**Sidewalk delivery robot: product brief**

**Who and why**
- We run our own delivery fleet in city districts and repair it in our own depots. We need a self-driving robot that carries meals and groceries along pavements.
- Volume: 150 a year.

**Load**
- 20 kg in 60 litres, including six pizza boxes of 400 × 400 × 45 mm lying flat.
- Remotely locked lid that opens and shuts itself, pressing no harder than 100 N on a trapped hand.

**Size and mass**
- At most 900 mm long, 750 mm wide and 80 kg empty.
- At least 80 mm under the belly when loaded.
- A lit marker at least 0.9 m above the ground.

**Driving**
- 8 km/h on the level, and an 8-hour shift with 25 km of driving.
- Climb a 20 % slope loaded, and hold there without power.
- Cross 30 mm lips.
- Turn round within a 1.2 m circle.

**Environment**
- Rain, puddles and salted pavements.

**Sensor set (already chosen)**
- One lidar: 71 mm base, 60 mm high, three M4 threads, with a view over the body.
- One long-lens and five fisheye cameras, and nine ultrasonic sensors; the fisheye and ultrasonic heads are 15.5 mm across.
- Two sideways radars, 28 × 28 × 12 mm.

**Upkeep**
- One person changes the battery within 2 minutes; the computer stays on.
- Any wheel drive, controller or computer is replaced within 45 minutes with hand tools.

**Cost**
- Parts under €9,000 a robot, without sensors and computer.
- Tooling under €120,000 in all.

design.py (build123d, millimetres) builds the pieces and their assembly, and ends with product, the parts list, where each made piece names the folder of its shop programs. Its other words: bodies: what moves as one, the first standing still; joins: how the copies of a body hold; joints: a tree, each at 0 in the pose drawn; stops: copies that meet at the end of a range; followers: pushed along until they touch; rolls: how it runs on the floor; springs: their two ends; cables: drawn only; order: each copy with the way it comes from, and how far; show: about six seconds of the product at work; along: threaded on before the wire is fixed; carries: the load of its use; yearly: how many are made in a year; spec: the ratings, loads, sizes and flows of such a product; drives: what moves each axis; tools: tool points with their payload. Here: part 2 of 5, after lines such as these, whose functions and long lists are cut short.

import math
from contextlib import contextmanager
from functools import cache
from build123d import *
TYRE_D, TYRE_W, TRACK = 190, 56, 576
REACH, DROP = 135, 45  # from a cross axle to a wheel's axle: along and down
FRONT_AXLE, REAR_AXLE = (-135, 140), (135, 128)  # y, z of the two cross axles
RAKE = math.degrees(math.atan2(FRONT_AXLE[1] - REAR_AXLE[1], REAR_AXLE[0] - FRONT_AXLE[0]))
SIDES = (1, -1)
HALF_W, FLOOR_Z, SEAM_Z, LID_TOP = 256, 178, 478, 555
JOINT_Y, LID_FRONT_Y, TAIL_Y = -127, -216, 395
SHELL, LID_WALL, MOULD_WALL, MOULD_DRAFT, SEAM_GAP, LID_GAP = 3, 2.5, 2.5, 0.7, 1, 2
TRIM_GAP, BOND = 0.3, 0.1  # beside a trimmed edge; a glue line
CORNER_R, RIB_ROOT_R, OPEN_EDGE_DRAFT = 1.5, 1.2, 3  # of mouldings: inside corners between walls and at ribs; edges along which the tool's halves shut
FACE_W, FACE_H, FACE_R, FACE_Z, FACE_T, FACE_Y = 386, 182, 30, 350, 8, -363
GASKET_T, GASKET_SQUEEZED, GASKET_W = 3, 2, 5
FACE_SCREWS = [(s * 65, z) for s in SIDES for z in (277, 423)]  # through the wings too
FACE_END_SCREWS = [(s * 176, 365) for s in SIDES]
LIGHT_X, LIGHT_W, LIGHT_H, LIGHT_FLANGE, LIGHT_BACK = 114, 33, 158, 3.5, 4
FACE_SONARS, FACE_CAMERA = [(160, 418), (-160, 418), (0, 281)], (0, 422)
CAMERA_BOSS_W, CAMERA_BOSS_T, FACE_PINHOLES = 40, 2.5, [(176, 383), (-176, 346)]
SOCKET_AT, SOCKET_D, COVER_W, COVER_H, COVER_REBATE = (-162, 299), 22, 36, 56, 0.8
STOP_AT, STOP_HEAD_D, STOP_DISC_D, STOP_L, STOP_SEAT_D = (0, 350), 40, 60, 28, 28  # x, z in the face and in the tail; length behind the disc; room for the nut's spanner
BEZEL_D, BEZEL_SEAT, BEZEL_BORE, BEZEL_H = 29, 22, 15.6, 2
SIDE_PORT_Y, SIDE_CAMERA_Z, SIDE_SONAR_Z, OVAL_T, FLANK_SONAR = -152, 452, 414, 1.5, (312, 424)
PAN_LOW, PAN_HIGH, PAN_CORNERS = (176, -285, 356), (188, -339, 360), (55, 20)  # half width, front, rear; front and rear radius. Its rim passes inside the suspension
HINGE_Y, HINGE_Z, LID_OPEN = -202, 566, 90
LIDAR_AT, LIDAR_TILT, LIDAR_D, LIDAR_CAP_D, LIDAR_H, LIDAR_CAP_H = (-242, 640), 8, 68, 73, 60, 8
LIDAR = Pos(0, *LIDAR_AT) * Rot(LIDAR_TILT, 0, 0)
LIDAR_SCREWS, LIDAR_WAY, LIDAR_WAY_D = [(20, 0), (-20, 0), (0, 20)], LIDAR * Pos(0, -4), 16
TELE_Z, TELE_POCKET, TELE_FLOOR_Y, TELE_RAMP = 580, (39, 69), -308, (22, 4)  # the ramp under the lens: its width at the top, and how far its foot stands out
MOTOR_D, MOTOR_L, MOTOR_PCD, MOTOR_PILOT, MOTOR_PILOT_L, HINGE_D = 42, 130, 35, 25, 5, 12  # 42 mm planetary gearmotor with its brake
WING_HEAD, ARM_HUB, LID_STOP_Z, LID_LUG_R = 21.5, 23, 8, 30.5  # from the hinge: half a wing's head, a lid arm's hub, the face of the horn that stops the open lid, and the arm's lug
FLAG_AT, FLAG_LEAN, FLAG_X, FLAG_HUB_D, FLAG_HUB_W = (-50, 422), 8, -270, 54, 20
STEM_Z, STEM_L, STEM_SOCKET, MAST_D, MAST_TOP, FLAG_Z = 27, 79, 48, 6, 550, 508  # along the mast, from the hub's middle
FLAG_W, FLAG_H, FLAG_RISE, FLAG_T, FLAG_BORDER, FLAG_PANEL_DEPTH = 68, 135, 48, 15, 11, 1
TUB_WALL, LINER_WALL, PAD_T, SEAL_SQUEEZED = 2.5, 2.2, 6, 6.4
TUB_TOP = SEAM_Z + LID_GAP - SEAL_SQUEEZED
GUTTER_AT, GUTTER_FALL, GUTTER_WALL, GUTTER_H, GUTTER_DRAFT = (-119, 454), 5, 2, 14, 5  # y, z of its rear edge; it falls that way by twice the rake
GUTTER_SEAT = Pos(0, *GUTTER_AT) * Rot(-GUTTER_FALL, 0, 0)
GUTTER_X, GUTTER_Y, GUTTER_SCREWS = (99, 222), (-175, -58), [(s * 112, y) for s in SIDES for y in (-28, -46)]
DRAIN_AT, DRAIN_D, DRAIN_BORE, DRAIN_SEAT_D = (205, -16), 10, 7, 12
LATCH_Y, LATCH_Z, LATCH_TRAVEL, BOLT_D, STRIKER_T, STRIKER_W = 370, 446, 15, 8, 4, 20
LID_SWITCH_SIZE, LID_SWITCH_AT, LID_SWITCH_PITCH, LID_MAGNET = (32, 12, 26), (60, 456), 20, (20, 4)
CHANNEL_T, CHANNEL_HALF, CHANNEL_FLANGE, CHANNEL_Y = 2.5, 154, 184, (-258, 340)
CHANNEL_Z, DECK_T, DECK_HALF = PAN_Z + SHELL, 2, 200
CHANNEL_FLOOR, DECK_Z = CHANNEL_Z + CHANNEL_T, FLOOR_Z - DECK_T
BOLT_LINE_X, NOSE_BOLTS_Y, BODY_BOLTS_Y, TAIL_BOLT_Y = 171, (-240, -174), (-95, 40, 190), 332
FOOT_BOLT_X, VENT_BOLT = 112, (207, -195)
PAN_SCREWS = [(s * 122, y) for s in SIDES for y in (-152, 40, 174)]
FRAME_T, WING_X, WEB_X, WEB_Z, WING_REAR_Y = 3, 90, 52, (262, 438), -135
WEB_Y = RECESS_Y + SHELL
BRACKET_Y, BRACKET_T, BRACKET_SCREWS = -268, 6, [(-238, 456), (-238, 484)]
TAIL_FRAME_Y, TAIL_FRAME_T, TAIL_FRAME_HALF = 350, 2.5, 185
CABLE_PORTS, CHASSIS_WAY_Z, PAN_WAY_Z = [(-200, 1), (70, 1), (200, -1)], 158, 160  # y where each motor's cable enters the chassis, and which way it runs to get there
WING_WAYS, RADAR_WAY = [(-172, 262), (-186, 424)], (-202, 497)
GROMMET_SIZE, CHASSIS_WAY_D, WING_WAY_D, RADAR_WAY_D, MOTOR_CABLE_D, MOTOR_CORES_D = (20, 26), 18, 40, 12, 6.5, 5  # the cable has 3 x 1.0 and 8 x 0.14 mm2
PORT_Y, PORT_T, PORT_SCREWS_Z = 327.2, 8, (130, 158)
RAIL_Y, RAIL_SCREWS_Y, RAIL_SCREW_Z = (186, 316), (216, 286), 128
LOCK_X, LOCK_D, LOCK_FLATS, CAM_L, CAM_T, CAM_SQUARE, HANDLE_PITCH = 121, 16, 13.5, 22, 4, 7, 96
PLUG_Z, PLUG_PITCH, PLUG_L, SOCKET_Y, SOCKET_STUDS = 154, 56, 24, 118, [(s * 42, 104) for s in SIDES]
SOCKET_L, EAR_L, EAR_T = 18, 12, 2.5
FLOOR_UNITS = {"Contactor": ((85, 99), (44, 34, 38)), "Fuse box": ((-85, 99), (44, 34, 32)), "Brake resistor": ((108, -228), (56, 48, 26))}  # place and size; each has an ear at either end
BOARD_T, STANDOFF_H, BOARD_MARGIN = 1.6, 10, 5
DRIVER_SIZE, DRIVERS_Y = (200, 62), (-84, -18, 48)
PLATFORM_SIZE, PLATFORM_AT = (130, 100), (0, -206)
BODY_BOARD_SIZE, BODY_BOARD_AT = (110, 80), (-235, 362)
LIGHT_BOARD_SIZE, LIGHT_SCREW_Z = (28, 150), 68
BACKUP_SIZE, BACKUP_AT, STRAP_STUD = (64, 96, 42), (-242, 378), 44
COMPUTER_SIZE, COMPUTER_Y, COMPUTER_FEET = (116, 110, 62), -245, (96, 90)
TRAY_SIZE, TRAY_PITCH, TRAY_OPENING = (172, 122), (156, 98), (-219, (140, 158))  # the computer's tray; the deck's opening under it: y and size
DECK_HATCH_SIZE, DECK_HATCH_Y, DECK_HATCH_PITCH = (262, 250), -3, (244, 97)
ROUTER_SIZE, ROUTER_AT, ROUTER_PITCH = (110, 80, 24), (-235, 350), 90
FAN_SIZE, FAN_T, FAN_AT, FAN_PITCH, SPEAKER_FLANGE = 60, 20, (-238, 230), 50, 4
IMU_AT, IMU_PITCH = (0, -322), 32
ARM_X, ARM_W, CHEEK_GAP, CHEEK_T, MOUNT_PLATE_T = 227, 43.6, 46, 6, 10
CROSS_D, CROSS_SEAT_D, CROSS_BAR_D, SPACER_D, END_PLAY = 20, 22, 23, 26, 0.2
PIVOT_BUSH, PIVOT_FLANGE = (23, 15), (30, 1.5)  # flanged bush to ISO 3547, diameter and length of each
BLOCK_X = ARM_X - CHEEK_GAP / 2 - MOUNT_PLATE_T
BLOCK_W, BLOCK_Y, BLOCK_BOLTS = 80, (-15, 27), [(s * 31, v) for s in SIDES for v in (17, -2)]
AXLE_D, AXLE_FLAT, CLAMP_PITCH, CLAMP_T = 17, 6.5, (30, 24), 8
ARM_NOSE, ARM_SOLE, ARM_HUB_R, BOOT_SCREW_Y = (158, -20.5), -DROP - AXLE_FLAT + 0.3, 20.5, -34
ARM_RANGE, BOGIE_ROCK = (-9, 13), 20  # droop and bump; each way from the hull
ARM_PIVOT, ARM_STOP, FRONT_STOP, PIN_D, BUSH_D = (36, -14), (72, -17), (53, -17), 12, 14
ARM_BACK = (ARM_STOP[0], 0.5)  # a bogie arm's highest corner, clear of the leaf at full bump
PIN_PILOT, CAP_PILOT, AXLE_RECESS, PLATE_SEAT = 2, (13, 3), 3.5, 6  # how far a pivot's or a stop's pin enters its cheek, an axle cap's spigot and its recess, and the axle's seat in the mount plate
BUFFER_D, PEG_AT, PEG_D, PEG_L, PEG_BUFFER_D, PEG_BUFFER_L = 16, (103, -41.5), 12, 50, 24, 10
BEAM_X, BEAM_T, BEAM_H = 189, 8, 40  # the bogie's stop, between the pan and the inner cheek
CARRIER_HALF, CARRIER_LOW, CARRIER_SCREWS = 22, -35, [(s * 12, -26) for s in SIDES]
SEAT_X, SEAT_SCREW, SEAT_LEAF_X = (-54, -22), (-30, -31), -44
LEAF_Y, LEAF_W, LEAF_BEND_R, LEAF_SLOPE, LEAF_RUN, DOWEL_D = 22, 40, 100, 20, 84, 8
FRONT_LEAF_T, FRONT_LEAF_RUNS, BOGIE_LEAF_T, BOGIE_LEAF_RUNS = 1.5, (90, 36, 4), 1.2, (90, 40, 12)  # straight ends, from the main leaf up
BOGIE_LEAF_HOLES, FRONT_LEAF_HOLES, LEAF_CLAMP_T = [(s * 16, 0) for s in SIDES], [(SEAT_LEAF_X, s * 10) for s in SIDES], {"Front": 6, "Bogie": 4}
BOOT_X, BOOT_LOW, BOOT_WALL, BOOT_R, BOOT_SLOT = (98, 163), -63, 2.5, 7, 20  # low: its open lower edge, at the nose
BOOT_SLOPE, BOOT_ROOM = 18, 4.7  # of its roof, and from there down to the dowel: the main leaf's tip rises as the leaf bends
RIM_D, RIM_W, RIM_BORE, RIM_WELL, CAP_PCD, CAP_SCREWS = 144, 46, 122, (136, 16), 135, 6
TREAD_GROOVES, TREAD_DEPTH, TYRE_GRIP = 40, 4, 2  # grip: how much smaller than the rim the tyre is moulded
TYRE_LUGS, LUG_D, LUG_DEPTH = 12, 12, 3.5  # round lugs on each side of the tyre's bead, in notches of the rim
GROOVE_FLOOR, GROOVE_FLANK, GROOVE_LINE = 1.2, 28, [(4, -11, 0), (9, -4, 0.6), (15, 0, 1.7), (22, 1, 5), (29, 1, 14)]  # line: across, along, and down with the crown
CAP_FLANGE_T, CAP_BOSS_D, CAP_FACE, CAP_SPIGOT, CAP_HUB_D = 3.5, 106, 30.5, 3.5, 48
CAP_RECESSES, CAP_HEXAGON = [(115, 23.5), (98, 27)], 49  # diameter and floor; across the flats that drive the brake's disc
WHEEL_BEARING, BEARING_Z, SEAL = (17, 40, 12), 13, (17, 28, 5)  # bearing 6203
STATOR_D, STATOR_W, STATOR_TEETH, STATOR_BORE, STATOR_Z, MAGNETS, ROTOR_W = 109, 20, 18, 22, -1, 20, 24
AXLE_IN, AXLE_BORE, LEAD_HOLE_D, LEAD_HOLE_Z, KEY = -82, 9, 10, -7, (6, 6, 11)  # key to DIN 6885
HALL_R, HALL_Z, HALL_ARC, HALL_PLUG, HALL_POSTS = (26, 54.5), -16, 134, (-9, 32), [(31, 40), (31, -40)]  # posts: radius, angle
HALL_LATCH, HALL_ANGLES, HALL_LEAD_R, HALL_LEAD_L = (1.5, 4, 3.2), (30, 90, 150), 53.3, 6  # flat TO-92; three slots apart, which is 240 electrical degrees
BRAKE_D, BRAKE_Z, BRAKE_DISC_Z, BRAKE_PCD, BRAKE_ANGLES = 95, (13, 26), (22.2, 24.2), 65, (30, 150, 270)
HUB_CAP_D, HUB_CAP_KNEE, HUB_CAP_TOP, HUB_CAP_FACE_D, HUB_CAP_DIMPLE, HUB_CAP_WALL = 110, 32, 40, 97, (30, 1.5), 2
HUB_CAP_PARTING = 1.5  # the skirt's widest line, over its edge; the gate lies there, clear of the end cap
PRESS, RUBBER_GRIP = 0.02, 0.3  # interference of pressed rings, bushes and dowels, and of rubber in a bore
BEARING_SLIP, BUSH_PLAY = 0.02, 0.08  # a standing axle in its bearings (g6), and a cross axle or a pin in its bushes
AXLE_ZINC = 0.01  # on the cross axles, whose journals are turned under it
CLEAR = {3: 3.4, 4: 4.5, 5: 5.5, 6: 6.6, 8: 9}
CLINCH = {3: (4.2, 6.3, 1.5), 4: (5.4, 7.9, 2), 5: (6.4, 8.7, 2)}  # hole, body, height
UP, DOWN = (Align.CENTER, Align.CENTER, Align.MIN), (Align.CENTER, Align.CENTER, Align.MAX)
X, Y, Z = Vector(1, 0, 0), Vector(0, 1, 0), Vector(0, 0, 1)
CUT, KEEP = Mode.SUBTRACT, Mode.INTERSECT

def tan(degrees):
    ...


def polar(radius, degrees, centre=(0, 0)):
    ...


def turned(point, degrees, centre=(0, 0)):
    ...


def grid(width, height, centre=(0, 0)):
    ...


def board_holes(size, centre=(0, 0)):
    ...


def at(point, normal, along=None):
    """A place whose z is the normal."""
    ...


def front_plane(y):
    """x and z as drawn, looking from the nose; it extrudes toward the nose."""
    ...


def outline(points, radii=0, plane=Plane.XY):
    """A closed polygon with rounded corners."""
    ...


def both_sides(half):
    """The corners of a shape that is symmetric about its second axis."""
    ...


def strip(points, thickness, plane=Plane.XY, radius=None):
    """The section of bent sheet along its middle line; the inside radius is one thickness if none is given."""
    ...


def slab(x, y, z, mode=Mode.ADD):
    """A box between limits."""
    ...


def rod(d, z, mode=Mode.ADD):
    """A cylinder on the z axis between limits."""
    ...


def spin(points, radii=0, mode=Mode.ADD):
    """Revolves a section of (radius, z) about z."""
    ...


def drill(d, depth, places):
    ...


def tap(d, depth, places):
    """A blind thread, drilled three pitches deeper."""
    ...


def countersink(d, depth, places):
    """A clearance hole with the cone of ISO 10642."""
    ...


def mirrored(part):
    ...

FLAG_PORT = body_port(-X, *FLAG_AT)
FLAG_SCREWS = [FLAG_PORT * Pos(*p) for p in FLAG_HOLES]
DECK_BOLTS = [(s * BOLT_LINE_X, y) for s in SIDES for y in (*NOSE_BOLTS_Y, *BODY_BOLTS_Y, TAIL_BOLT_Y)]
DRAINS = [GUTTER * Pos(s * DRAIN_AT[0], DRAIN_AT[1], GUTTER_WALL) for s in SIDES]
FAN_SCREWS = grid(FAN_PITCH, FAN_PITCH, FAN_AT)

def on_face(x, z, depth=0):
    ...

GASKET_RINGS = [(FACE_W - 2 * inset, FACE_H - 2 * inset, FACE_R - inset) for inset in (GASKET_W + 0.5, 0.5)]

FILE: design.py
def make_face_panel():
    with BuildPart() as panel:
        with BuildSketch():
            RectangleRounded(FACE_W, FACE_H, FACE_R)
        extrude(amount=-FACE_T)
        with BuildSketch(Plane.XY.offset(-FACE_T)):  # the gasket's rebate
            Rectangle(FACE_W + 2, FACE_H + 2)
            RectangleRounded(*GASKET_RINGS[0], mode=CUT)
        extrude(amount=GASKET_SQUEEZED, mode=CUT)
        for grow, depth in ((4.5, 2), (0.1, FACE_T)):
            with BuildSketch():
                with Locations([(s * LIGHT_X, 0) for s in SIDES]):
                    SlotOverall(LIGHT_H + 2 * grow, LIGHT_W + 2 * grow, rotation=90)
            extrude(amount=-depth, mode=CUT)
        drill(BEZEL_D + 5, BEZEL_H, [on_face(*p) for p in FACE_SONARS])
        drill(3, BEZEL_H, [on_face(*p) for p in FACE_PINHOLES])
        with BuildSketch(on_face(*SOCKET_AT)):
            RectangleRounded(COVER_W + 3, COVER_H + 3, 9.5)
        extrude(amount=-COVER_REBATE, mode=CUT)
        drill(BEZEL_SEAT, FACE_T, [on_face(*p) for p in (*FACE_SONARS, FACE_CAMERA, SOCKET_AT)])
        drill(5, 6.6, [on_face(*p, FACE_T) * Rot(180, 0, 0) for p in FACE_SCREWS + FACE_END_SCREWS])  # for inserts
        drill(LOCK_D + 0.3, FACE_T, [on_face(*STOP_AT)])
        drill(STOP_SEAT_D, FACE_T - SHELL, [on_face(*STOP_AT, FACE_T) * Rot(180, 0, 0)])  # leaves the stop button a wall as thick as the tail's
    return panel.part


def make_camera_boss():
    """It hangs from the face's top edge, and sets the front camera proud."""
    half, top = CAMERA_BOSS_W / 2, FACE_Z + FACE_H / 2 - FACE_CAMERA[1]
    with BuildPart() as boss:
        plate(both_sides([(half, -half), (half, top)]), [half - 1, 4, 4, half - 1], CAMERA_BOSS_T, [(BEZEL_SEAT + 0.2, [(0, 0)])])
        chamfer(boss.faces().sort_by(Axis.Z)[-1].outer_wire().edges(), CAMERA_BOSS_T - 0.8)
    return boss.part


def make_face_gasket():
    with BuildPart() as gasket:
        with BuildSketch():
            RectangleRounded(*GASKET_RINGS[1])
            RectangleRounded(*GASKET_RINGS[0], mode=CUT)
        extrude(amount=GASKET_T)
    return gasket.part


def make_diffuser():
    """z = 0 is the flange's bearing face; the LEDs shine into the pocket behind."""
    with BuildPart() as diffuser:
        for grow, amount in ((0, FACE_T), (LIGHT_FLANGE, -LIGHT_BACK)):
            with BuildSketch():
                SlotOverall(LIGHT_H + 2 * grow, LIGHT_W + 2 * grow, rotation=90)
            extrude(amount=amount)
        with BuildSketch(Plane.XY.offset(-LIGHT_BACK)):
            RectangleRounded(LIGHT_W - 9, 2 * LIGHT_SCREW_Z - 12, 5)
        extrude(amount=LIGHT_BACK + 3, mode=CUT)
        tap(3, 7.5, [at((0, s * LIGHT_SCREW_Z, -LIGHT_BACK), -Z) for s in SIDES])
    return diffuser.part


def make_sensor_bezel():
    """Holds a sonar, a fisheye camera or the long lens's window; z = 0 bears on the skin."""
    bore, seat, rim, length = BEZEL_BORE / 2, BEZEL_SEAT / 2 - 0.05, BEZEL_D / 2, 3.8
    with BuildPart() as bezel:
        spin([(bore, -length), (seat - 0.1, -length), (seat, 0), (rim, 0), (rim - 0.3, BEZEL_H), (seat + 0.5, BEZEL_H), (bore + 0.1, 0.4)], [0, 0.5, 0, 0, 0.8, 1, 0])
    return bezel.part


def make_port_plate():
    """The oval round the camera and the sonar in each side of the nose."""
    pitch = SIDE_CAMERA_Z - SIDE_SONAR_Z
    with BuildPart() as plate:
        with BuildSketch():
            SlotCenterToCenter(pitch, BEZEL_D + 5)
            with GridLocations(pitch, 1, 2, 1):
                Circle(BEZEL_SEAT / 2 + 0.15, mode=CUT)
        extrude(amount=OVAL_T)
    return plate.part


def make_socket_cover():
    """Its collar is pushed into the panel."""
    with BuildPart() as cover:
        with BuildSketch():
            RectangleRounded(COVER_W, COVER_H, 8)
        extrude(amount=3)
        fillet(cover.edges().group_by(Axis.Z)[-1], 1.5)
        r = BEZEL_SEAT / 2 + 0.25
        spin([(r - 2.5, 0), (r, 0), (r, -3.2), (r - 0.7, -4), (r - 2.3, -4)])
    return cover.part


MAST = Pos(FLAG_X, *FLAG_AT) * Rot(-FLAG_LEAN, 0, 0)  # the flag hub's middle, z along the mast


def make_flag_hub():
    """z runs along the mast, x toward the body."""
    wall = MAST.inverse() * FLAG_PORT
    with BuildPart() as hub:
        Cylinder(FLAG_HUB_D / 2, FLAG_HUB_W, rotation=(0, 90, 0))
        fillet(hub.edges().filter_by(GeomType.CIRCLE), 3)
        with Locations(wall):
            Cylinder(20, 12, align=UP)
        rod(14, (0, STEM_Z + 2))
        drill(10, 16, [(0, 0, STEM_Z + 2)])
        drill(6, STEM_Z + 6, [(0, 0, STEM_Z)])
        with Locations(wall), Locations((4, 0, 0)):
            Box(16, 7, 19, align=UP, mode=CUT)  # the lamp lead's way
        drill(5, 8, [MAST.inverse() * place * Rot(180, 0, 0) for place in FLAG_SCREWS])  # for inserts
    return hub.part


def make_flag_stem():
    with BuildPart() as stem:
        spin([(2.5, -14), (4.4, -14), (4.9, -13.5), (4.9, 0), (6, 0), (6, 14), (8, 17), (8, 32), (6.5, 36), (6.5, 54), (5, 57), (5, STEM_L), (MAST_D / 2, STEM_L), (MAST_D / 2, STEM_L - STEM_SOCKET), (2.5, STEM_L - STEM_SOCKET)])
    return stem.part


def make_flag():
    """x runs back from the mast, y up it; a border stands round the lit panel on each side."""
    left, right, rim = -8, FLAG_W - 8, FLAG_BORDER
    panel = [(left + rim, 2 * rim), (right - rim, FLAG_RISE + rim), (right - rim, FLAG_H + FLAG_RISE - 3 * rim), (left + rim, FLAG_H - rim)]
    with BuildPart() as flag:
        extrude(outline([(left, -5), (right, FLAG_RISE), (right, FLAG_H + FLAG_RISE - 10), (left, FLAG_H)], [7, 10, 8, 10]), FLAG_T / 2, both=True)
        slab((-20, 20), (-20, 2), (-20, 20), CUT)
        chamfer(flag.edges().group_by(Axis.Z)[0] + flag.edges().group_by(Axis.Z)[-1], 2)
        for s in SIDES:
            extrude(outline(panel, 7, Plane.XY.offset(s * FLAG_T / 2)), FLAG_PANEL_DEPTH, dir=-s * Z, mode=CUT)
        drill(MAST_D, MAST_TOP - FLAG_Z + 12, [at((0, 0, 0), -Y)])
    return flag.part


def lug_centres(seat_d):
    return [polar(seat_d / 2 - LUG_DEPTH + LUG_D / 2, 360 * (k + 0.5) / TYRE_LUGS) for k in range(TYRE_LUGS)]


def make_tyre():
    """Solid; a centre rib between curved grooves that run out over the shoulders. It is levered on and off the shut motor; its bead drops into the rim's well,
    and its lugs into the notches, whose flanks take 15 N m at 0.2 MPa."""
    r, half, seat, edge, bead, bead_half = TYRE_D / 2, TYRE_W / 2, (RIM_D - TYRE_GRIP) / 2, RIM_W / 2, (RIM_WELL[0] - TYRE_GRIP) / 2, RIM_WELL[1] / 2
    crown, shoulder, wall = 6, 12, RIM_D / 2 + 6
    with BuildSketch(Plane.XZ) as section:
        with BuildLine():
            ThreePointArc((r - crown, -half), (r, 0), (r - crown, half))
            flank = [(r - crown, half), (wall, half), (RIM_D / 2 + 1.5, edge), (seat, edge), (seat, bead_half), (bead, bead_half - 0.5)]
            Polyline(*flank, *[(a, -b) for a, b in reversed(flank)])
        make_face()
        fillet(section.vertices().group_by(Axis.X)[-1], shoulder)
    with BuildPart() as tyre:
        revolve(section.sketch, Axis.Z)
        with Locations(*lug_centres(2 * seat)):
            Cylinder(LUG_D / 2, RIM_W - 1)
        for side in SIDES:
            with BuildPart(mode=Mode.PRIVATE) as groove:
                vee = both_sides([(GROOVE_FLOOR / 2, 0), (GROOVE_FLOOR / 2 + 9 * tan(GROOVE_FLANK), 9)])
                loft([outline(vee, plane=Plane((r - TREAD_DEPTH - drop, along, side * across), -Y, Z)) for across, along, drop in GROOVE_LINE])
            with PolarLocations(0, TREAD_GROOVES, side * 90 / TREAD_GROOVES):
                add(groove.part, mode=CUT)
    return tyre.part


CAP_HOLES = [polar(CAP_PCD / 2, 360 * k / CAP_SCREWS) for k in range(CAP_SCREWS)]
ORING = (122, 2)  # bore, cord
ORING_ROOM = (ORING[0] + 2 * 2.6, 1.6)  # rebate's diameter and depth


def make_rim():
    r, half, bore, step = RIM_D / 2, RIM_W / 2, RIM_BORE / 2, STATOR_Z - ROTOR_W / 2
    well_r, well_half, rebate, deep = RIM_WELL[0] / 2, RIM_WELL[1] / 2, ORING_ROOM[0] / 2, half - ORING_ROOM[1]
    outside = [(bore, deep - 0.5), (bore + 0.5, deep), (rebate, deep), (rebate, half), (r, half), (r, well_half), (well_r, well_half)]
    with BuildPart() as rim:
        spin(outside + [(a, -b) for a, b in reversed(outside)] + [(bore, step - 3), (bore - 1.5, step - 3), (bore - 1.5, step), (bore, step)])
        drill(LUG_D, RIM_W, [(*p, half) for p in lug_centres(RIM_D)])
        tap(4, 10, [at((*p, s * half), s * Z) for p in CAP_HOLES for s in SIDES])
    return rim.part


def cap_hexagon(grow=0):
    with BuildSketch() as hexagon:
        RegularPolygon(CAP_HEXAGON / 2 + grow, 6, major_radius=False)
        fillet(hexagon.vertices(), 8 + grow)
    return hexagon.sketch


def make_end_cap():
    """Both sides of the motor take the same cap."""
    flange, spigot, boss, seat, seal = RIM_W / 2, RIM_BORE / 2 - 0.02, CAP_BOSS_D / 2, (WHEEL_BEARING[1] - PRESS) / 2, (SEAL[1] - PRESS) / 2
    back, inner, shoulder = flange + CAP_FLANGE_T, flange - CAP_SPIGOT, BEARING_Z + WHEEL_BEARING[2] + 0.05
    with BuildPart() as cap:
        spin([(seal, shoulder), (seat, shoulder), (seat, BEARING_Z + 0.5), (seat + 0.5, BEARING_Z), (CAP_HUB_D / 2, BEARING_Z), (CAP_HUB_D / 2, inner), (spigot - 0.5, inner), (spigot, inner + 0.5), (spigot, flange),
              (RIM_D / 2, flange), (RIM_D / 2, back), (boss - 0.6, back), (boss - 0.6, back + 2), (boss, back + 2), (boss, CAP_FACE - 1), (boss - 1, CAP_FACE), (seal + 0.5, CAP_FACE), (seal, CAP_FACE - 0.5)])
        for d, floor in CAP_RECESSES:
            with BuildSketch(Plane.XY.offset(inner)):
                Circle(d / 2)
                add(cap_hexagon(), mode=CUT)
            extrude(amount=floor - inner, mode=CUT)
        countersink(4, CAP_FLANGE_T, [(*p, back) for p in CAP_HOLES])
    return cap.part


def hub_cap_form(wall=0):
    """A bevelled dish with a dimple in its middle."""
    r, low, top, mitre = HUB_CAP_D / 2 + 0.2 - wall, RIM_W / 2 + CAP_FLANGE_T + 0.2, HUB_CAP_TOP - wall, 0.4 * wall
    dimple, sunk = HUB_CAP_DIMPLE[0] / 2 + mitre, HUB_CAP_DIMPLE[1]
    edge, waist = (r, r - 0.03) if wall else (r - 0.03, r)
    with BuildPart() as form:
        spin([(0, low), (edge, low), (waist, low + HUB_CAP_PARTING), (r - 0.1, HUB_CAP_KNEE - mitre), (HUB_CAP_FACE_D / 2 - mitre, top), (dimple, top), (dimple - sunk, top - sunk), (0, top - sunk)], [0, 0, 0, 3 - wall, 3 - wall, 0, 0, 0])
    return form.part


def make_hub_cap():
    """Its bead snaps behind the end cap's boss."""
    r, low = CAP_BOSS_D / 2, RIM_W / 2 + CAP_FLANGE_T + 0.2
    with BuildPart() as cap:
        add(hub_cap_form())
        add(hub_cap_form(HUB_CAP_WALL), mode=CUT)
        spin([(r + 0.6, low), (r + 0.1, low), (r - 0.45, low + 0.9), (r - 0.45, low + 1.4), (r + 0.3, low + 1.9), (r + 0.6, low + 1.9)])
    return cap.part


AXLE_FLAT_END, AXLE_BORE_END = ARM_X + ARM_W / 2 - TRACK / 2, LEAD_HOLE_Z + LEAD_HOLE_D / 2 + 0.5
KEY_Z, KEY_FLOOR = STATOR_Z + 1.5 + KEY[2] / 2, STATOR_BORE / 2 - 3.5


def make_wheel_axle():
    """Hollow for the cable; the flat takes the motor's torque. The bearings are tight in the caps, which turn, and slide on to its shoulders by hand."""
    r, seat, end, collar = (AXLE_D - BEARING_SLIP) / 2, (STATOR_BORE - 0.03) / 2, BEARING_Z + WHEEL_BEARING[2], STATOR_Z
    with BuildPart() as axle:
        spin([(0, AXLE_IN), (r - 1, AXLE_IN), (r, AXLE_IN + 1), (r, -BEARING_Z), (12, -BEARING_Z), (12, collar), (seat, collar), (seat, BEARING_Z - 0.5),
              (seat - 0.5, BEARING_Z), (r, BEARING_Z), (r, end - 1), (r - 1, end), (0, end)])
        rod(AXLE_BORE, (AXLE_IN, AXLE_BORE_END), CUT)
        drill(LEAD_HOLE_D, 12, [at((0, 12, LEAD_HOLE_Z), Y)])
        slab((-10, 10), (-AXLE_FLAT, -12), (AXLE_IN, AXLE_FLAT_END), CUT)
        with BuildSketch(Plane.XZ.offset(KEY_FLOOR)):
            with Locations((0, KEY_Z)):
                SlotOverall(KEY[2], KEY[0], rotation=90)
        extrude(amount=5, mode=CUT)
    return axle.part


def make_key():
    with BuildPart() as key:
        with BuildSketch(Plane.XZ.offset(KEY_FLOOR)):
            with Locations((0, KEY_Z)):
                SlotOverall(KEY[2], KEY[0], rotation=90)
        extrude(amount=KEY[1])
    return key.part


BRAKE_SCREWS = [polar(BRAKE_PCD / 2, a) for a in BRAKE_ANGLES]
HALL_SEAT_R = STATOR_D / 2 - HALL_LATCH[0] - 2 * BOND


def make_stator():
    """Laminations on a pierced carrier, with notches for the Hall latches, posts for their board and the brake, and a block for the leads."""
    low = STATOR_Z - STATOR_W / 2
    with BuildPart() as stator:
        with BuildSketch(Plane.XY.offset(low)):
            Circle(STATOR_D / 2)
            Circle(STATOR_D / 2 - 2.5, mode=CUT)
            with PolarLocations(STATOR_D / 2, STATOR_TEETH, 180 / STATOR_TEETH):
                Rectangle(10, 2.5, mode=CUT)
            with PolarLocations(44, STATOR_TEETH):
                Rectangle(18, 7)
            Circle(36)
            Circle(29, mode=CUT)
        extrude(amount=STATOR_W)
        with Locations([Rot(0, 0, a) for a in HALL_ANGLES]):
            slab((HALL_SEAT_R, STATOR_D / 2 + 1), (-HALL_LATCH[1] / 2 - BOND, HALL_LATCH[1] / 2 + BOND), (low, low + 5), CUT)
        with BuildSketch(Plane.XY.offset(STATOR_Z)):
            Circle(30)
            with PolarLocations(23, 5, 54):
                Circle(4, mode=CUT)
        extrude(amount=4)
        rod(32, (STATOR_Z, BEARING_Z - 0.5))
        spin([(0, -20), (STATOR_BORE / 2 + 0.5, STATOR_Z), (STATOR_BORE / 2, STATOR_Z + 0.5), (STATOR_BORE / 2, 20), (0, 20)], mode=CUT)
        slab((-KEY[0] / 2, KEY[0] / 2), (0, -STATOR_BORE / 2 - 2.8), (-20, 20), CUT)
        slab((-6, 6), (22, 32), (low, STATOR_Z))
        posts = [(*polar(r, 90 + a), HALL_Z) for r, a in HALL_POSTS]
        with Locations(*posts):
            Cylinder(3.5, STATOR_Z - HALL_Z, align=UP)
        drill(3, 7, [at(p, -Z) for p in posts])
        seats = [(*p, BRAKE_Z[0]) for p in BRAKE_SCREWS]
        with Locations(*seats):
            Cylinder(3.2, BRAKE_Z[0] - STATOR_Z, align=DOWN)
        drill(CLEAR[3], BRAKE_Z[0] - low, seats)
    return stator.part


def make_winding():
    with BuildPart() as winding:
        with BuildSketch(Plane.YZ.offset(38)):
            with Locations((0, STATOR_Z)):
                RectangleRounded(12.4, STATOR_W + 6.5, 4)
                Rectangle(7, STATOR_W, mode=CUT)
        coil = extrude(amount=13, mode=Mode.PRIVATE)
        with PolarLocations(0, STATOR_TEETH):
            add(coil)
        spin(rectangle(3, 2, (40.5, STATOR_Z + STATOR_W / 2 + 2)))
    return winding.part


def make_magnet_ring():
    inner = RIM_BORE / 2 - 3
    with BuildPart() as ring:
        with BuildSketch(Plane.XY.offset(STATOR_Z - ROTOR_W / 2)):
            Circle(RIM_BORE / 2 - 0.03)
            Circle(inner, mode=CUT)
            with PolarLocations(STATOR_D / 2 + 0.6, MAGNETS):
                Rectangle(3, 14, align=(Align.MIN, Align.CENTER))
        extrude(amount=ROTOR_W)
    return ring.part


def make_brake():
    """Magnet, armature and pressure plate; its springs clamp the disc when the coil has no current."""
    r, gap = BRAKE_D / 2, (BRAKE_DISC_Z[0] - 0.1, BRAKE_DISC_Z[1] + 0.1)
    hub, hexagon, step = CAP_HUB_D / 2 + 1, CAP_HEXAGON / 2 + 4, RIM_W / 2 - CAP_SPIGOT - 1
    with BuildPart() as brake:
        spin([(hub, BRAKE_Z[0]), (r, BRAKE_Z[0]), (r, BRAKE_Z[1]), (hexagon, BRAKE_Z[1]), (hexagon, gap[1]), (r - 2, gap[1]), (r - 2, gap[0]), (hexagon, gap[0]), (hexagon, step), (hub, step)])
        drill(3, 7, [at((*p, BRAKE_Z[0]), -Z) for p in BRAKE_SCREWS])
    return brake.part


def make_brake_disc():
    """It floats on the end cap's hexagon."""
    with BuildPart() as disc:
        with BuildSketch(Plane.XY.offset(BRAKE_DISC_Z[0])):
            Circle(BRAKE_D / 2 - 3)
            add(cap_hexagon(0.1), mode=CUT)
        extrude(amount=BRAKE_DISC_Z[1] - BRAKE_DISC_Z[0])
        chamfer(disc.faces().sort_by(Axis.Z)[-1].inner_wires()[0].edges(), 0.5)
    return disc.part


def make_hall_latch():
    """It lies in a slot's mouth between two coils of one phase, 0.8 under the magnets; z = 0 on its board."""
    thick, wide, high = HALL_LATCH
    with BuildPart() as latch:
        slab((HALL_SEAT_R, HALL_SEAT_R + thick), (-wide / 2, wide / 2), (HALL_LEAD_L, HALL_LEAD_L + high))
        with Locations((HALL_LEAD_R, 0)), GridLocations(1, 1.27, 1, 3):
            Box(0.4, 0.4, HALL_LEAD_L, align=UP)
    return latch.part


def make_hall_board():
    with BuildPart() as board:
        with BuildSketch():
            Circle(HALL_R[1])
            Circle(HALL_R[0], mode=CUT)
            Polygon((0, 0), polar(200, 90 - HALL_ARC / 2), polar(200, 90 + HALL_ARC / 2), align=None, mode=KEEP)
            with Locations([polar(r, 90 + a) for r, a in HALL_POSTS]):
                Circle(1.6, mode=CUT)
        extrude(amount=BOARD_T)
    return board.part


LEAF_KNEE = (CARRIER_HALF, LEAF_Y - LEAF_BEND_R)  # centre of the leaves' bend
DOWEL_AT = polar(LEAF_RUN, -LEAF_SLOPE, polar(LEAF_BEND_R - DOWEL_D / 2, 90 - LEAF_SLOPE, LEAF_KNEE))
CLAMP_SCREWS = grid(*CLAMP_PITCH, (REACH, 0))


def arm_features(pivot, stop):
    """What both kinds of arm have: the axle's seat and screws, the leaf's dowel, and the slot that ends the travel."""
    ends = [turned(stop, -angle, pivot) for angle in ARM_RANGE]
    play = 0.5
    with BuildSketch() as cuts:
        with Locations((REACH, -DROP - 10)):
            SlotCenterToCenter(20, AXLE_D + 0.05, rotation=90)
        with Locations(DOWEL_AT):
            Circle((DOWEL_D - PRESS) / 2)
        way = Vector(ends[0]) - Vector(ends[1])
        with Locations((Vector(ends[0]) + Vector(ends[1])) / 2):
            SlotCenterToCenter(way.length - 2 * play, BUFFER_D + 2 * play, rotation=math.degrees(math.atan2(way.Y, way.X)))
    extrude(cuts.sketch, ARM_W, both=True, mode=CUT)
    tap(6, 12, [at((x, ARM_SOLE, z), -Y) for x, z in CLAMP_SCREWS])
    tap(4, 8, [at((ARM_NOSE[0], BOOT_SCREW_Y, 0), X)])


PIVOT_BORE, FLANGE_RECESS = PIVOT_BUSH[0] - 2 * PRESS, PIVOT_FLANGE[1] + END_PLAY - (CHEEK_GAP - ARM_W) / 2


def pivot_bore(half, recess=0):
    """For two flanged bushes, with a lead-in at each end."""
    mouth = [(PIVOT_BORE / 2 + 0.5, half - recess), (PIVOT_BORE / 2, half - recess - 0.5)]
    spin([(0, half - recess), *mouth, *[(a, -b) for a, b in reversed(mouth)], (0, recess - half)], mode=CUT)
    if recess:
        drill(PIVOT_FLANGE[0] + 1, recess, [at((0, 0, s * half), s * Z) for s in SIDES])

def make_front_arm():
    with BuildPart() as arm:
        with BuildSketch():
            with BuildLine():
                hub = CenterArc((0, 0), ARM_HUB_R, 76, 166)
                FilletPolyline(hub @ 0, ARM_NOSE, (ARM_NOSE[0], ARM_SOLE), (54, ARM_SOLE), hub @ 1, radius=[10, 2, 30])
            make_face()
            with Locations((76, -24), (102, -27)):
                Circle(11, mode=CUT)
        extrude(amount=ARM_W / 2, both=True)
        pivot_bore(ARM_W / 2, FLANGE_RECESS)
        arm_features((0, 0), FRONT_STOP)
    return arm.part


def make_bogie_arm():
    heel = CARRIER_HALF + 2
    with BuildPart() as arm:
        extrude(outline([(heel, -2), (heel, -26), (70, ARM_SOLE), (ARM_NOSE[0], ARM_SOLE), ARM_NOSE, ARM_BACK], [10, 10, 30, 2, 10, 40]), ARM_W / 2, both=True)
        drill(16, ARM_W, [(100, -20, ARM_W / 2)])
        drill(PEG_D - PRESS, ARM_W, [(*PEG_AT, ARM_W / 2)])
        drill(BUSH_D - 2 * PRESS, ARM_W, [(*ARM_PIVOT, ARM_W / 2)])
        arm_features(ARM_PIVOT, ARM_STOP)
    return arm.part


def plate(points, radii, thickness, holes=()):
    """A flat piece with round holes, as (diameter, [centres])."""
    with BuildSketch() as sketch:
        add(outline(points, radii))
        for d, centres in holes:
            with Locations(*centres):
                Circle(d / 2, mode=CUT)
    extrude(sketch.sketch, thickness, dir=Z)


def rectangle(width, height, centre=(0, 0)):
    return [(centre[0] + a * width / 2, centre[1] + b * height / 2) for a, b in ((-1, -1), (1, -1), (1, 1), (-1, 1))]


def make_axle_clamp():
    with BuildPart() as clamp:
        plate(rectangle(CLAMP_PITCH[0] + 16, ARM_W - 0.4), 4, CLAMP_T, [(CLEAR[6], grid(*CLAMP_PITCH))])
    return clamp.part


def boot_form(wall=0):
    roof = polar(LEAF_RUN, -LEAF_SLOPE, polar(LEAF_BEND_R + BOOT_ROOM + BOOT_WALL - wall, 90 - LEAF_SLOPE, LEAF_KNEE))
    height = lambda x: roof[1] + (roof[0] - x) * tan(BOOT_SLOPE)
    rear, nose, low, half = BOOT_X[0], BOOT_X[1] - wall, BOOT_LOW - 20, ARM_W / 2 + 0.8 + BOOT_WALL - wall
    with BuildPart() as form:
        extrude(outline([(rear, low), (nose, low), (nose, height(nose)), (rear, height(rear))], [0, 0, 12 - wall, 0]), 30, both=True)
        extrude(outline(both_sides([(half + (BOOT_X[1] - rear) * tan(0.7), rear), (half, BOOT_X[1] + 1)]), plane=Plane((0, 0, 0), Z, Y)), 100, both=True, mode=KEEP)
        fillet(form.edges().filter_by(lambda e: abs(e.center().Z) > 10 and e.center().X > rear + 1 and e.center().Y > low + 1), BOOT_R - wall)
        extrude(outline([(rear, BOOT_LOW - (BOOT_X[1] + 1 - rear) * tan(OPEN_EDGE_DRAFT)), (BOOT_X[1] + 1, BOOT_LOW), (BOOT_X[1] + 1, 30), (rear, 30)]), 40, both=True, mode=KEEP)
    return form.part


def boot_slot():
    rear, end = BOOT_X[0] - 1, REACH + BOOT_SLOT / 2
    half, mouth = BOOT_SLOT / 2, BOOT_SLOT / 2 + (end - rear) * tan(OPEN_EDGE_DRAFT)
    return outline([(rear, -DROP - mouth), (end, -DROP - half), (end, -DROP + half), (rear, -DROP + mouth)], [0, 9, 9, 0])


def make_boot():
    """Slides over the arm's nose; the slots pass the axle and the cable. They and the open lower edge lean for the mould"""
    with BuildPart() as boot:
        add(boot_form())
        add(boot_form(BOOT_WALL), mode=CUT)
        nose = at((ARM_NOSE[0], BOOT_SCREW_Y, 0), X)
        with Locations(nose):
            Cone(4.3, 4.5, BOOT_X[1] - BOOT_WALL - ARM_NOSE[0], align=UP)
        drill(CLEAR[4], 6, [nose * Pos(0, 0, 6)])
        extrude(boot_slot(), 40, both=True, mode=CUT)
    return boot.part


def leaf_line(level, thickness, run):
    """Half a leaf's middle line, from the clamp to its tip."""
    radius = LEAF_BEND_R + (level + 0.5) * thickness
    corner = (LEAF_KNEE[0] + radius * tan(LEAF_SLOPE / 2), LEAF_KNEE[1] + radius)
    return [corner, polar(run, -LEAF_SLOPE, polar(radius, 90 - LEAF_SLOPE, LEAF_KNEE))]


def leaf(points, level, thickness, holes):
    with BuildPart() as part:
        extrude(strip(points, thickness, radius=LEAF_BEND_R + level * thickness), LEAF_W / 2, both=True)
        drill(CLEAR[6], 20, [at((x, LEAF_Y + 15, z), Y) for x, z in holes])
    return part.part


def front_leaf(level):
    """A quarter-elliptic pack of three: 4 N/mm at the wheel, drawn at its static sag."""
    line = leaf_line(level, FRONT_LEAF_T, FRONT_LEAF_RUNS[level])
    return leaf([(SEAT_X[0], line[0][1]), *line], level, FRONT_LEAF_T, FRONT_LEAF_HOLES)


def bogie_leaf(level):
    """A semi-elliptic pack of three: 5 N/mm at each wheel, drawn at its static sag."""
    line = leaf_line(level, BOGIE_LEAF_T, BOGIE_LEAF_RUNS[level])
    return leaf([(-x, y) for x, y in reversed(line)] + line, level, BOGIE_LEAF_T, BOGIE_LEAF_HOLES)


def make_front_main_leaf():
    return front_leaf(0)


def make_front_second_leaf():
    return front_leaf(1)


def make_front_top_leaf():
    return front_leaf(2)


def make_bogie_main_leaf():
    return bogie_leaf(0)


def make_bogie_second_leaf():
    return bogie_leaf(1)


def make_bogie_top_leaf():
    return bogie_leaf(2)


def make_front_leaf_clamp():
    """At full bump the pack levers its lip up with 1600 N: 190 MPa beside the screws."""
    with BuildPart() as clamp:
        plate(rectangle(SEAT_X[1] - SEAT_X[0], LEAF_W + 4, (sum(SEAT_X) / 2, 0)), 3, LEAF_CLAMP_T["Front"], [(CLEAR[6], FRONT_LEAF_HOLES)])
    return clamp.part


def make_bogie_leaf_clamp():
    with BuildPart() as clamp:
        plate(rectangle(2 * CARRIER_HALF + 4, LEAF_W + 4), 3, LEAF_CLAMP_T["Bogie"], [(CLEAR[6], BOGIE_LEAF_HOLES)])
    return clamp.part


def axle_block(length):
    """z runs outward from the chassis wall."""
    with BuildPart() as block:
        plate(rectangle(BLOCK_W, BLOCK_Y[1] - BLOCK_Y[0], (0, sum(BLOCK_Y) / 2)), 4, length, [(CROSS_SEAT_D, [(0, 0)]), (8, BLOCK_BOLTS)])
    return block.part


def make_axle_block():
    return axle_block(BLOCK_X - CHANNEL_HALF)


def make_bogie_block():
    return axle_block(BEAM_X - CHANNEL_HALF)


BEAM_SCREWS = [(x, y) for x, y in BLOCK_BOLTS if y < 0]


def make_stop_beam():
    """The buffer on either bogie arm rises into a cradle at its end. So it ends the bogie's rock and the arm's bump together, before a boot reaches the cargo body."""
    x, y = turned(PEG_AT, BOGIE_ROCK)
    half, radii = [(BLOCK_W / 2 + 4, -BEAM_H / 2), (x - 20, y + 4), (x + 17, y + 4), (x + 17, BEAM_H / 2)], [20, 20, 2, 12]
    with BuildPart() as beam:
        plate(both_sides(half), radii + radii[::-1], BEAM_T, [(SPACER_D + 1, [(0, 0)]), (PEG_BUFFER_D + 2, [(s * x, y - 1) for s in SIDES])])
        countersink(8, BEAM_T, [(*p, BEAM_T) for p in BEAM_SCREWS])
    return beam.part


CROSS_STEP, CROSS_SHOULDER, CROSS_HALF = CHANNEL_HALF - 2, BLOCK_X + PLATE_SEAT, ARM_X + CHEEK_GAP / 2 + PIVOT_FLANGE[1] + END_PLAY


def make_cross_axle():
    """A bogie runs between its shoulder and its cap, and a front arm between its own cheeks, so that the bent chassis's width sets no end play."""
    r, seat = (CROSS_D - BUSH_PLAY) / 2 - AXLE_ZINC, (CROSS_SEAT_D - 0.05) / 2
    end = [(CROSS_BAR_D / 2, CROSS_STEP), (seat, CROSS_STEP), (seat, CROSS_SHOULDER), (r, CROSS_SHOULDER), (r, CROSS_HALF - 1), (r - 1, CROSS_HALF), (0, CROSS_HALF)]
    with BuildPart() as axle:
        spin(end + [(a, -b) for a, b in reversed(end)])
        ends = [at((0, 0, s * CROSS_HALF), s * Z) for s in SIDES]
        drill(CAP_PILOT[0], AXLE_RECESS, ends)
        tap(8, 18, ends)
    return axle.part


def make_axle_spacer():
    with BuildPart() as spacer:
        rod(SPACER_D, (0, 2 * ARM_X - CROSS_HALF - CROSS_SHOULDER))
        rod(CROSS_D, (0, 20), CUT)
    return spacer.part


AXLE_CAP_T = 6


def make_axle_cap():
    """Its spigot enters the axle's end, and a front mount's cheek bears on its rim."""
    r, pilot, length = (SPACER_D - 0.05) / 2, (CAP_PILOT[0] - 0.05) / 2, CAP_PILOT[1]
    with BuildPart() as cap:
        spin([(0, -length), (pilot - 0.3, -length), (pilot, 0.3 - length), (pilot, 0), (r - 0.3, 0), (r, 0.3), (r, AXLE_CAP_T), (0, AXLE_CAP_T)])
        countersink(8, AXLE_CAP_T + length, [(0, 0, AXLE_CAP_T)])
    return cap.part


def make_carrier():
    with BuildPart() as carrier:
        extrude(outline([(-CARRIER_HALF, CARRIER_LOW), (CARRIER_HALF, CARRIER_LOW), (CARRIER_HALF, LEAF_Y), (-CARRIER_HALF, LEAF_Y)], [6, 6, 1, 1]), CHEEK_GAP / 2, both=True)
        pivot_bore(CHEEK_GAP / 2)
        tap(6, 13, [at((*p, s * CHEEK_GAP / 2), s * Z) for p in CARRIER_SCREWS for s in SIDES])
        tap(6, 11, [at((x, LEAF_Y, z), Y) for x, z in BOGIE_LEAF_HOLES])
    return carrier.part


MOUNT_BOLTS, MOUNT_SCREWS = ([turned((x, -y), -RAKE) for x, y in BLOCK_BOLTS if s * x < 0] for s in SIDES)  # the front block's rear and front threads, as the mount sees them
SEAT_BORE = 9


def make_spring_seat():
    with BuildPart() as seat:
        extrude(outline([(SEAT_X[1], LEAF_Y), (SEAT_X[0], LEAF_Y), (SEAT_X[0], 0), (-42, -12), (-40, -39), (SEAT_X[1], -39)], [1, 1, 6, 12, 7, 6]), CHEEK_GAP / 2, both=True)
        ends = [at((*p, s * CHEEK_GAP / 2), s * Z) for p in MOUNT_BOLTS for s in SIDES]
        drill(CLEAR[8], CHEEK_GAP, ends[::2])
        drill(14, SEAT_BORE, ends)
        tap(6, 13, [at((*SEAT_SCREW, s * CHEEK_GAP / 2), s * Z) for s in SIDES])
        tap(6, 12, [at((x, LEAF_Y, z), Y) for x, z in FRONT_LEAF_HOLES])
    return seat.part


def make_mount_plate():
    """A 1.5 kN blow on the wheel is 3.2 kN on the stop's pin, and 2.1 kN at most on each of the four M8 round the axle. It is countersunk on both faces, and so fits either side."""
    corners, radii = [(-44, -32), (66, -32), (66, -4), (44, 16), (10, 22), (-44, 16)], [8, 12, 12, 12, 20, 8]
    with BuildPart() as cheek:
        plate(corners, radii, MOUNT_PLATE_T, [(CROSS_SEAT_D, [(0, 0)]), (PIN_D, [FRONT_STOP]), (CLEAR[8], MOUNT_BOLTS)])
        countersink(8, MOUNT_PLATE_T, [at((*p, z), way) for p in MOUNT_SCREWS for z, way in ((MOUNT_PLATE_T, Z), (0, -Z))])
    return cheek.part


STOP_PIN_L = MOUNT_PLATE_T + CHEEK_GAP + PIN_PILOT


def make_stop_pin():
    """With its buffer a front arm's stop: pressed through the mount plate, and let into the cheek."""
    tight, r = (PIN_D + PRESS) / 2, PIN_D / 2 - 0.02
    with BuildPart() as pin:
        spin([(0, 0), (tight - 0.5, 0), (tight, 0.5), (tight, MOUNT_PLATE_T), (r, MOUNT_PLATE_T + 0.5), (r, STOP_PIN_L - 0.3), (r - 0.3, STOP_PIN_L), (0, STOP_PIN_L)])
        tap(6, 14, [(0, 0, STOP_PIN_L)])
    return pin.part


def make_right_mount_cheek():
    """The rounded plate behind a front wheel."""
    with BuildPart() as cheek:
        plate([(-41, -42), (8, -56), (66, -28), (66, 20), (44, 34), (16, 78), (-38, 66), (-41, 20)], [14, 24, 14, 10, 30, 30, 28, 0], CHEEK_T, [(SPACER_D, [(0, 0)])])
        drill(PIN_D, PIN_PILOT, [at((*FRONT_STOP, 0), -Z)])
        countersink(6, CHEEK_T, [(*p, CHEEK_T) for p in (FRONT_STOP, SEAT_SCREW)])
    return cheek.part


def make_left_mount_cheek():
    return mirrored(make_right_mount_cheek())


BOGIE_PINS = [(s * x, y) for x, y in (ARM_PIVOT, ARM_STOP) for s in SIDES]
BOGIE_SCREWS, CHEEK_PIN_L = CARRIER_SCREWS + BOGIE_PINS, CHEEK_GAP + 2 * PIN_PILOT


def make_bogie_cheek():
    """The bell-shaped plate between the rear pair."""
    half, radii = [(28, -54), (86, -32), (86, 24), (52, 30), (24, 72)], [30, 12, 12, 26, 34]
    with BuildPart() as cheek:
        plate(both_sides(half), radii + radii[::-1], CHEEK_T, [(PIVOT_FLANGE[0] + 1, [(0, 0)])])
        drill(PIN_D, PIN_PILOT, [at((*p, 0), -Z) for p in BOGIE_PINS])
        countersink(6, CHEEK_T, [(*p, CHEEK_T) for p in BOGIE_SCREWS])
    return cheek.part


def make_bogie_inner_cheek():
    half, radii = [(24, -39), (85, -29), (85, -4)], [20, 8, 8]
    with BuildPart() as cheek:
        plate(both_sides(half), radii + radii[::-1], CHEEK_T, [(PIVOT_FLANGE[0] + 1, [(0, 0)])])
        drill(PIN_D, PIN_PILOT, [at((*p, 0), -Z) for p in BOGIE_PINS])
        countersink(6, CHEEK_T, [(*p, CHEEK_T) for p in BOGIE_SCREWS])
    return cheek.part


def make_cheek_pin():
    """A bogie arm's pivot, and with a buffer its stop. It is let into both cheeks, which carry it; the screws only clamp."""
    r, half = (PIN_D - BUSH_PLAY) / 2, CHEEK_PIN_L / 2
    with BuildPart() as pin:
        spin([(0, -half), (r - 0.3, -half), (r, 0.3 - half), (r, half - 0.3), (r - 0.3, half), (0, half)])
        tap(6, 14, [at((0, 0, s * half), s * Z) for s in SIDES])
    return pin.part


def tube(outside, inside, length):
    with BuildPart() as part:
        rod(outside, (0, length))
        rod(inside, (0, length), CUT)
    return part.part


def make_stop_buffer():
    return tube(BUFFER_D, PIN_D - 0.4, CHEEK_GAP - 2)


def make_peg_buffer():
    return tube(PEG_BUFFER_D, PEG_D - 0.4, PEG_BUFFER_L)


# ======== Frame
def make_chassis():
    """A hat section, which the deck closes to a box."""
    mid = CHANNEL_T / 2
    half = [(CHANNEL_HALF - mid, CHANNEL_Z + mid), (CHANNEL_HALF - mid, DECK_Z - mid), (CHANNEL_FLANGE, DECK_Z - mid)]
    wall = lambda points: [at((s * CHANNEL_HALF, y, z), s * X) for s in SIDES for y, z in points]
    floor = lambda points: [(x, y, CHANNEL_FLOOR) for x, y in points]
    with BuildPart() as chassis:
        extrude(strip([(-x, z) for x, z in reversed(half)] + half, CHANNEL_T, front_plane(CHANNEL_Y[0])), CHANNEL_Y[1] - CHANNEL_Y[0], dir=Y)
        drill(CROSS_BAR_D + 0.5, CHANNEL_T, wall([FRONT_AXLE, REAR_AXLE]))
        drill(CLEAR[8], CHANNEL_T, wall([(y + a, z + way * b) for (y, z), way in ((FRONT_AXLE, -1), (REAR_AXLE, 1)) for a, b in BLOCK_BOLTS]))
        drill(CHASSIS_WAY_D, CHANNEL_T, wall([(y, CHASSIS_WAY_Z) for y, _ in CABLE_PORTS]))
        drill(CLEAR[4], CHANNEL_T, wall([(y, RAIL_SCREW_Z) for y in RAIL_SCREWS_Y] + [(PORT_Y + PORT_T / 2, z) for z in PORT_SCREWS_Z]))
        drill(CLINCH[5][0], CHANNEL_T, [(x, y, DECK_Z) for x, y in DECK_BOLTS] + floor(PAN_SCREWS))
        drill(CLINCH[3][0], CHANNEL_T, floor(FLOOR_STANDOFFS))
        drill(4, CHANNEL_T, floor(FLOOR_STUDS))
    return chassis.part


def ears(place, size):
    return [(place[0] + s * (size[0] / 2 + EAR_L - 5), place[1]) for s in SIDES]


FLOOR_STUDS = SOCKET_STUDS + [p for place, size in FLOOR_UNITS.values() for p in ears(place, size)]
DRIVER_HOLES = [board_holes(DRIVER_SIZE, (0, y)) for y in DRIVERS_Y]
PLATFORM_HOLES = board_holes(PLATFORM_SIZE, PLATFORM_AT)
FLOOR_STANDOFFS = [p for holes in (*DRIVER_HOLES, PLATFORM_HOLES) for p in holes]
BOARD_RESTS = [(0, y + 12) for y in DRIVERS_Y] + [(PLATFORM_AT[0], PLATFORM_AT[1] + 32)]  # under the plugs in the boards' middles
STRAP_STUDS = [(BACKUP_AT[0] + s * STRAP_STUD, BACKUP_AT[1]) for s in SIDES]
FOOT_BOLTS = [(s * FOOT_BOLT_X, y) for s in SIDES for y in NOSE_BOLTS_Y]
VENT_BOLTS = [(s * VENT_BOLT[0], VENT_BOLT[1]) for s in SIDES]
TRAY_SCREWS = grid(*TRAY_PITCH, (0, COMPUTER_Y))
DECK_HATCH_HOLES = [(s * DECK_HATCH_PITCH[0] / 2, k * DECK_HATCH_PITCH[1]) for s in SIDES for k in (-1, 0, 1)]
DECK_HATCH_SCREWS = [(x, DECK_HATCH_Y + y) for x, y in DECK_HATCH_HOLES]
DECK_NUTS = VENT_BOLTS + TRAY_SCREWS + DECK_HATCH_SCREWS
IMU_FEET = [(s * IMU_PITCH / 2, 0) for s in SIDES]
IMU_SCREWS = [(IMU_AT[0] + x, IMU_AT[1]) for x, _ in IMU_FEET]


def make_deck():
    half = [(214, -341), (229, JOINT_Y - 2), (DECK_HALF, JOINT_Y + 8), (DECK_HALF, PAN_HIGH[2])]
    radii = [66, 6, 10, 32]
    with BuildPart() as deck:
        plate(both_sides(half), radii + radii[::-1], DECK_T, [(CLEAR[5], DECK_BOLTS), (CLINCH[5][0], FOOT_BOLTS), (CLINCH[4][0], DECK_NUTS), (CLEAR[4], IMU_SCREWS), (DRAIN_D + 0.5, [(drain.position.X, drain.position.Y) for drain in DRAINS])])
        with BuildSketch():
            for y, size in (TRAY_OPENING, (DECK_HATCH_Y, (230, 238)), (225, (200, 140))):  # over the platform board, with the harness's way; over the wheel controllers; to save weight
                with Locations((0, y)):
                    RectangleRounded(*size, 15)
        extrude(amount=DECK_T, mode=CUT)
    return deck.part


def make_computer_tray():
    """It lifts out with the computer, and uncovers the platform board."""
    with BuildPart() as tray:
        plate(rectangle(*TRAY_SIZE), 6, DECK_T, [(CLEAR[4], grid(*TRAY_PITCH) + grid(*COMPUTER_FEET))])
    return tray.part


def make_deck_hatch():
    """Flush with the cargo body's floor, under the tub; it uncovers the wheel controllers and the battery's socket."""
    with BuildPart() as hatch:
        plate(rectangle(*DECK_HATCH_SIZE), 9, SHELL)
        countersink(4, SHELL, [(*p, SHELL) for p in DECK_HATCH_HOLES])
    return hatch.part


MOTOR_SCREWS = [polar(MOTOR_PCD / 2, 45 + 90 * k, (HINGE_Y, HINGE_Z)) for k in range(4)]
ROUTER_FEET = [(s * ROUTER_PITCH / 2, 0) for s in SIDES]
ROUTER_SCREWS = [(ROUTER_AT[0] + y, ROUTER_AT[1]) for y, _ in ROUTER_FEET]
BODY_BOARD_HOLES = board_holes(BODY_BOARD_SIZE, BODY_BOARD_AT)
TUB_SEAT = TUB_TOP - TUB_WALL


def wing_holes(points):
    return [at((WING_X + FRAME_T, y, z), X) for y, z in points]


def wing_blank():
    """It stands on the deck, and carries the face on its front flange, the gutter on a tab, and the lid's hinge at its head."""
    t, mid, top = FRAME_T, FRAME_T / 2, HINGE_Z + 24
    foot_y, tab_y, head_y, bend = (-275, WING_REAR_Y), (-55, -19), (HINGE_Y - WING_HEAD, HINGE_Y + WING_HEAD), 2 * FRAME_T
    left = lambda points: [(x, y) for x, y in points if x > 0 and y < JOINT_Y]
    ledge = lambda y: (y, GUTTER_AT[1] + (GUTTER_AT[0] - y) * tan(GUTTER_FALL) - bend * math.hypot(1, tan(GUTTER_FALL)))
    corners = [(WEB_Y + 12, WEB_Z[0]), (foot_y[0] - 15, FLOOR_Z + 14), (foot_y[0], FLOOR_Z + 14), (foot_y[0], FLOOR_Z + bend), (WING_REAR_Y, FLOOR_Z + bend), ledge(WING_REAR_Y), ledge(head_y[1]),
               (head_y[1], top), (head_y[0], top), (head_y[0], 510), (-290, 492), (WEB_Y + 12, WEB_Z[1]), (WEB_Y + bend, WEB_Z[1]), (WEB_Y + bend, WEB_Z[0])]
    with BuildPart() as wing:
        extrude(outline(corners, [0, 8, 0, 0, 0, 0, 4, 20, 15, 10, 20, 0, 0, 0], Plane.YZ.offset(WING_X)), t, dir=X)
        extrude(strip([(WING_X + mid, FLOOR_Z + 12), (WING_X + mid, FLOOR_Z + mid), (BOLT_LINE_X + 12, FLOOR_Z + mid)], t, front_plane(foot_y[0])), foot_y[1] - foot_y[0], dir=Y)
        extrude(strip([(WING_X + mid, -12), (WING_X + mid, -mid), (GUTTER_SCREWS[0][0] + 10, -mid)], t, Plane(GUTTER_SEAT * front_plane(sum(tab_y) / 2).location)), (tab_y[1] - tab_y[0]) / 2, both=True)
        extrude(strip([(WING_X + mid, WEB_Y + 10), (WING_X + mid, WEB_Y + mid), (WEB_X, WEB_Y + mid)], t, Plane.XY.offset(WEB_Z[0])), WEB_Z[1] - WEB_Z[0], dir=Z)
        drill(WING_WAY_D, t, wing_holes(WING_WAYS))
        drill(RADAR_WAY_D, t, wing_holes([RADAR_WAY]))
        drill(CLEAR[4], t, [at((x, WEB_Y + t, z), Y) for x, z in FACE_SCREWS if x > 0] + wing_holes(MOTOR_SCREWS + FAN_SCREWS))
        drill(CLEAR[5], t, wing_holes(BRACKET_SCREWS) + [(*p, FLOOR_Z + t) for p in left(FOOT_BOLTS + DECK_BOLTS)])
        drill(FAN_SIZE - 6, t, wing_holes([FAN_AT]))
        drill(CLINCH[4][0], t, [GUTTER_SEAT * Pos(x, y) for x, y in GUTTER_SCREWS if x > 0])
    return wing.part


def make_left_wing():
    with BuildPart() as wing:
        add(wing_blank())
        drill(MOTOR_PILOT + 0.3, FRAME_T, wing_holes([(HINGE_Y, HINGE_Z)]))
        drill(CLEAR[4], FRAME_T, wing_holes(ROUTER_SCREWS))
        drill(4, FRAME_T, wing_holes(STRAP_STUDS))
    return wing.part


def make_right_wing():
    with BuildPart() as wing:
        add(wing_blank())
        drill(CLINCH[3][0], FRAME_T, wing_holes(BODY_BOARD_HOLES))
    return mirrored(wing.part)


TELE_SCREWS = [(s * 10, TELE_Z + s * 10) for s in SIDES]
ANTENNA_Z = 468


def make_lidar_bracket():
    t, mid, half, z, tongue = BRACKET_T, BRACKET_T / 2, WING_X - 0.2, (442, 497), 29
    seat = Plane(LIDAR).offset(-MOULD_WALL - BOND / 2 - mid)
    tip = seat.from_local_coords((0, 28))
    corner = (BRACKET_Y + mid, tip.Z - (tip.Y - BRACKET_Y - mid) * tan(LIDAR_TILT))
    with BuildPart() as bracket:
        wing = [(half - mid, BRACKET_Y + mid), (half - mid, BRACKET_Y + 42)]
        extrude(strip([(-x, y) for x, y in reversed(wing)] + wing, t, Plane.XY.offset(z[0]), 1.5 * t), z[1] - z[0], dir=Z)
        extrude(strip([(corner[0], z[1] - 1), corner, (tip.Y, tip.Z)], t, Plane.YZ, 1.5 * t), tongue, both=True)
        fillet(bracket.edges().filter_by(lambda e: e.length < t + 0.1 and e.center().Z > tip.Z - 1), 12)
        drill(CLEAR[4], t + 3, [LIDAR * Pos(*p, -1) for p in LIDAR_SCREWS])
        drill(LIDAR_WAY_D - 2, t + 3, [LIDAR_WAY * Pos(0, 0, -1)])
        drill(CLEAR[3], t, [at((x, BRACKET_Y, z), -Y) for x, z in TELE_SCREWS])
        drill(12, t, [at((0, BRACKET_Y, TELE_Z), -Y)])
        drill(5, t, [at((s * half, y, z), s * X) for s in SIDES for y, z in BRACKET_SCREWS])
    return bracket.part


GUIDE_SIZE, GUIDE_SLOT, GUIDE_SCREWS = (56, 24), STRIKER_T + 4, [(s * 20, LATCH_Z + 9) for s in SIDES]
ACTUATOR_X, ACTUATOR_SCREWS = (64, 134), [(-x, LATCH_Z) for x in (76, 122)]  # it lies on the right, and its x points that way
TAIL_WEB = TAIL_FRAME_Y + TAIL_FRAME_T
LID_SWITCH_FEET = [(s * LID_SWITCH_PITCH / 2, 0) for s in SIDES]
TAIL_WEB_SCREWS = GUIDE_SCREWS + ACTUATOR_SCREWS + [(LID_SWITCH_AT[0] + x, LID_SWITCH_AT[1]) for x, _ in LID_SWITCH_FEET]
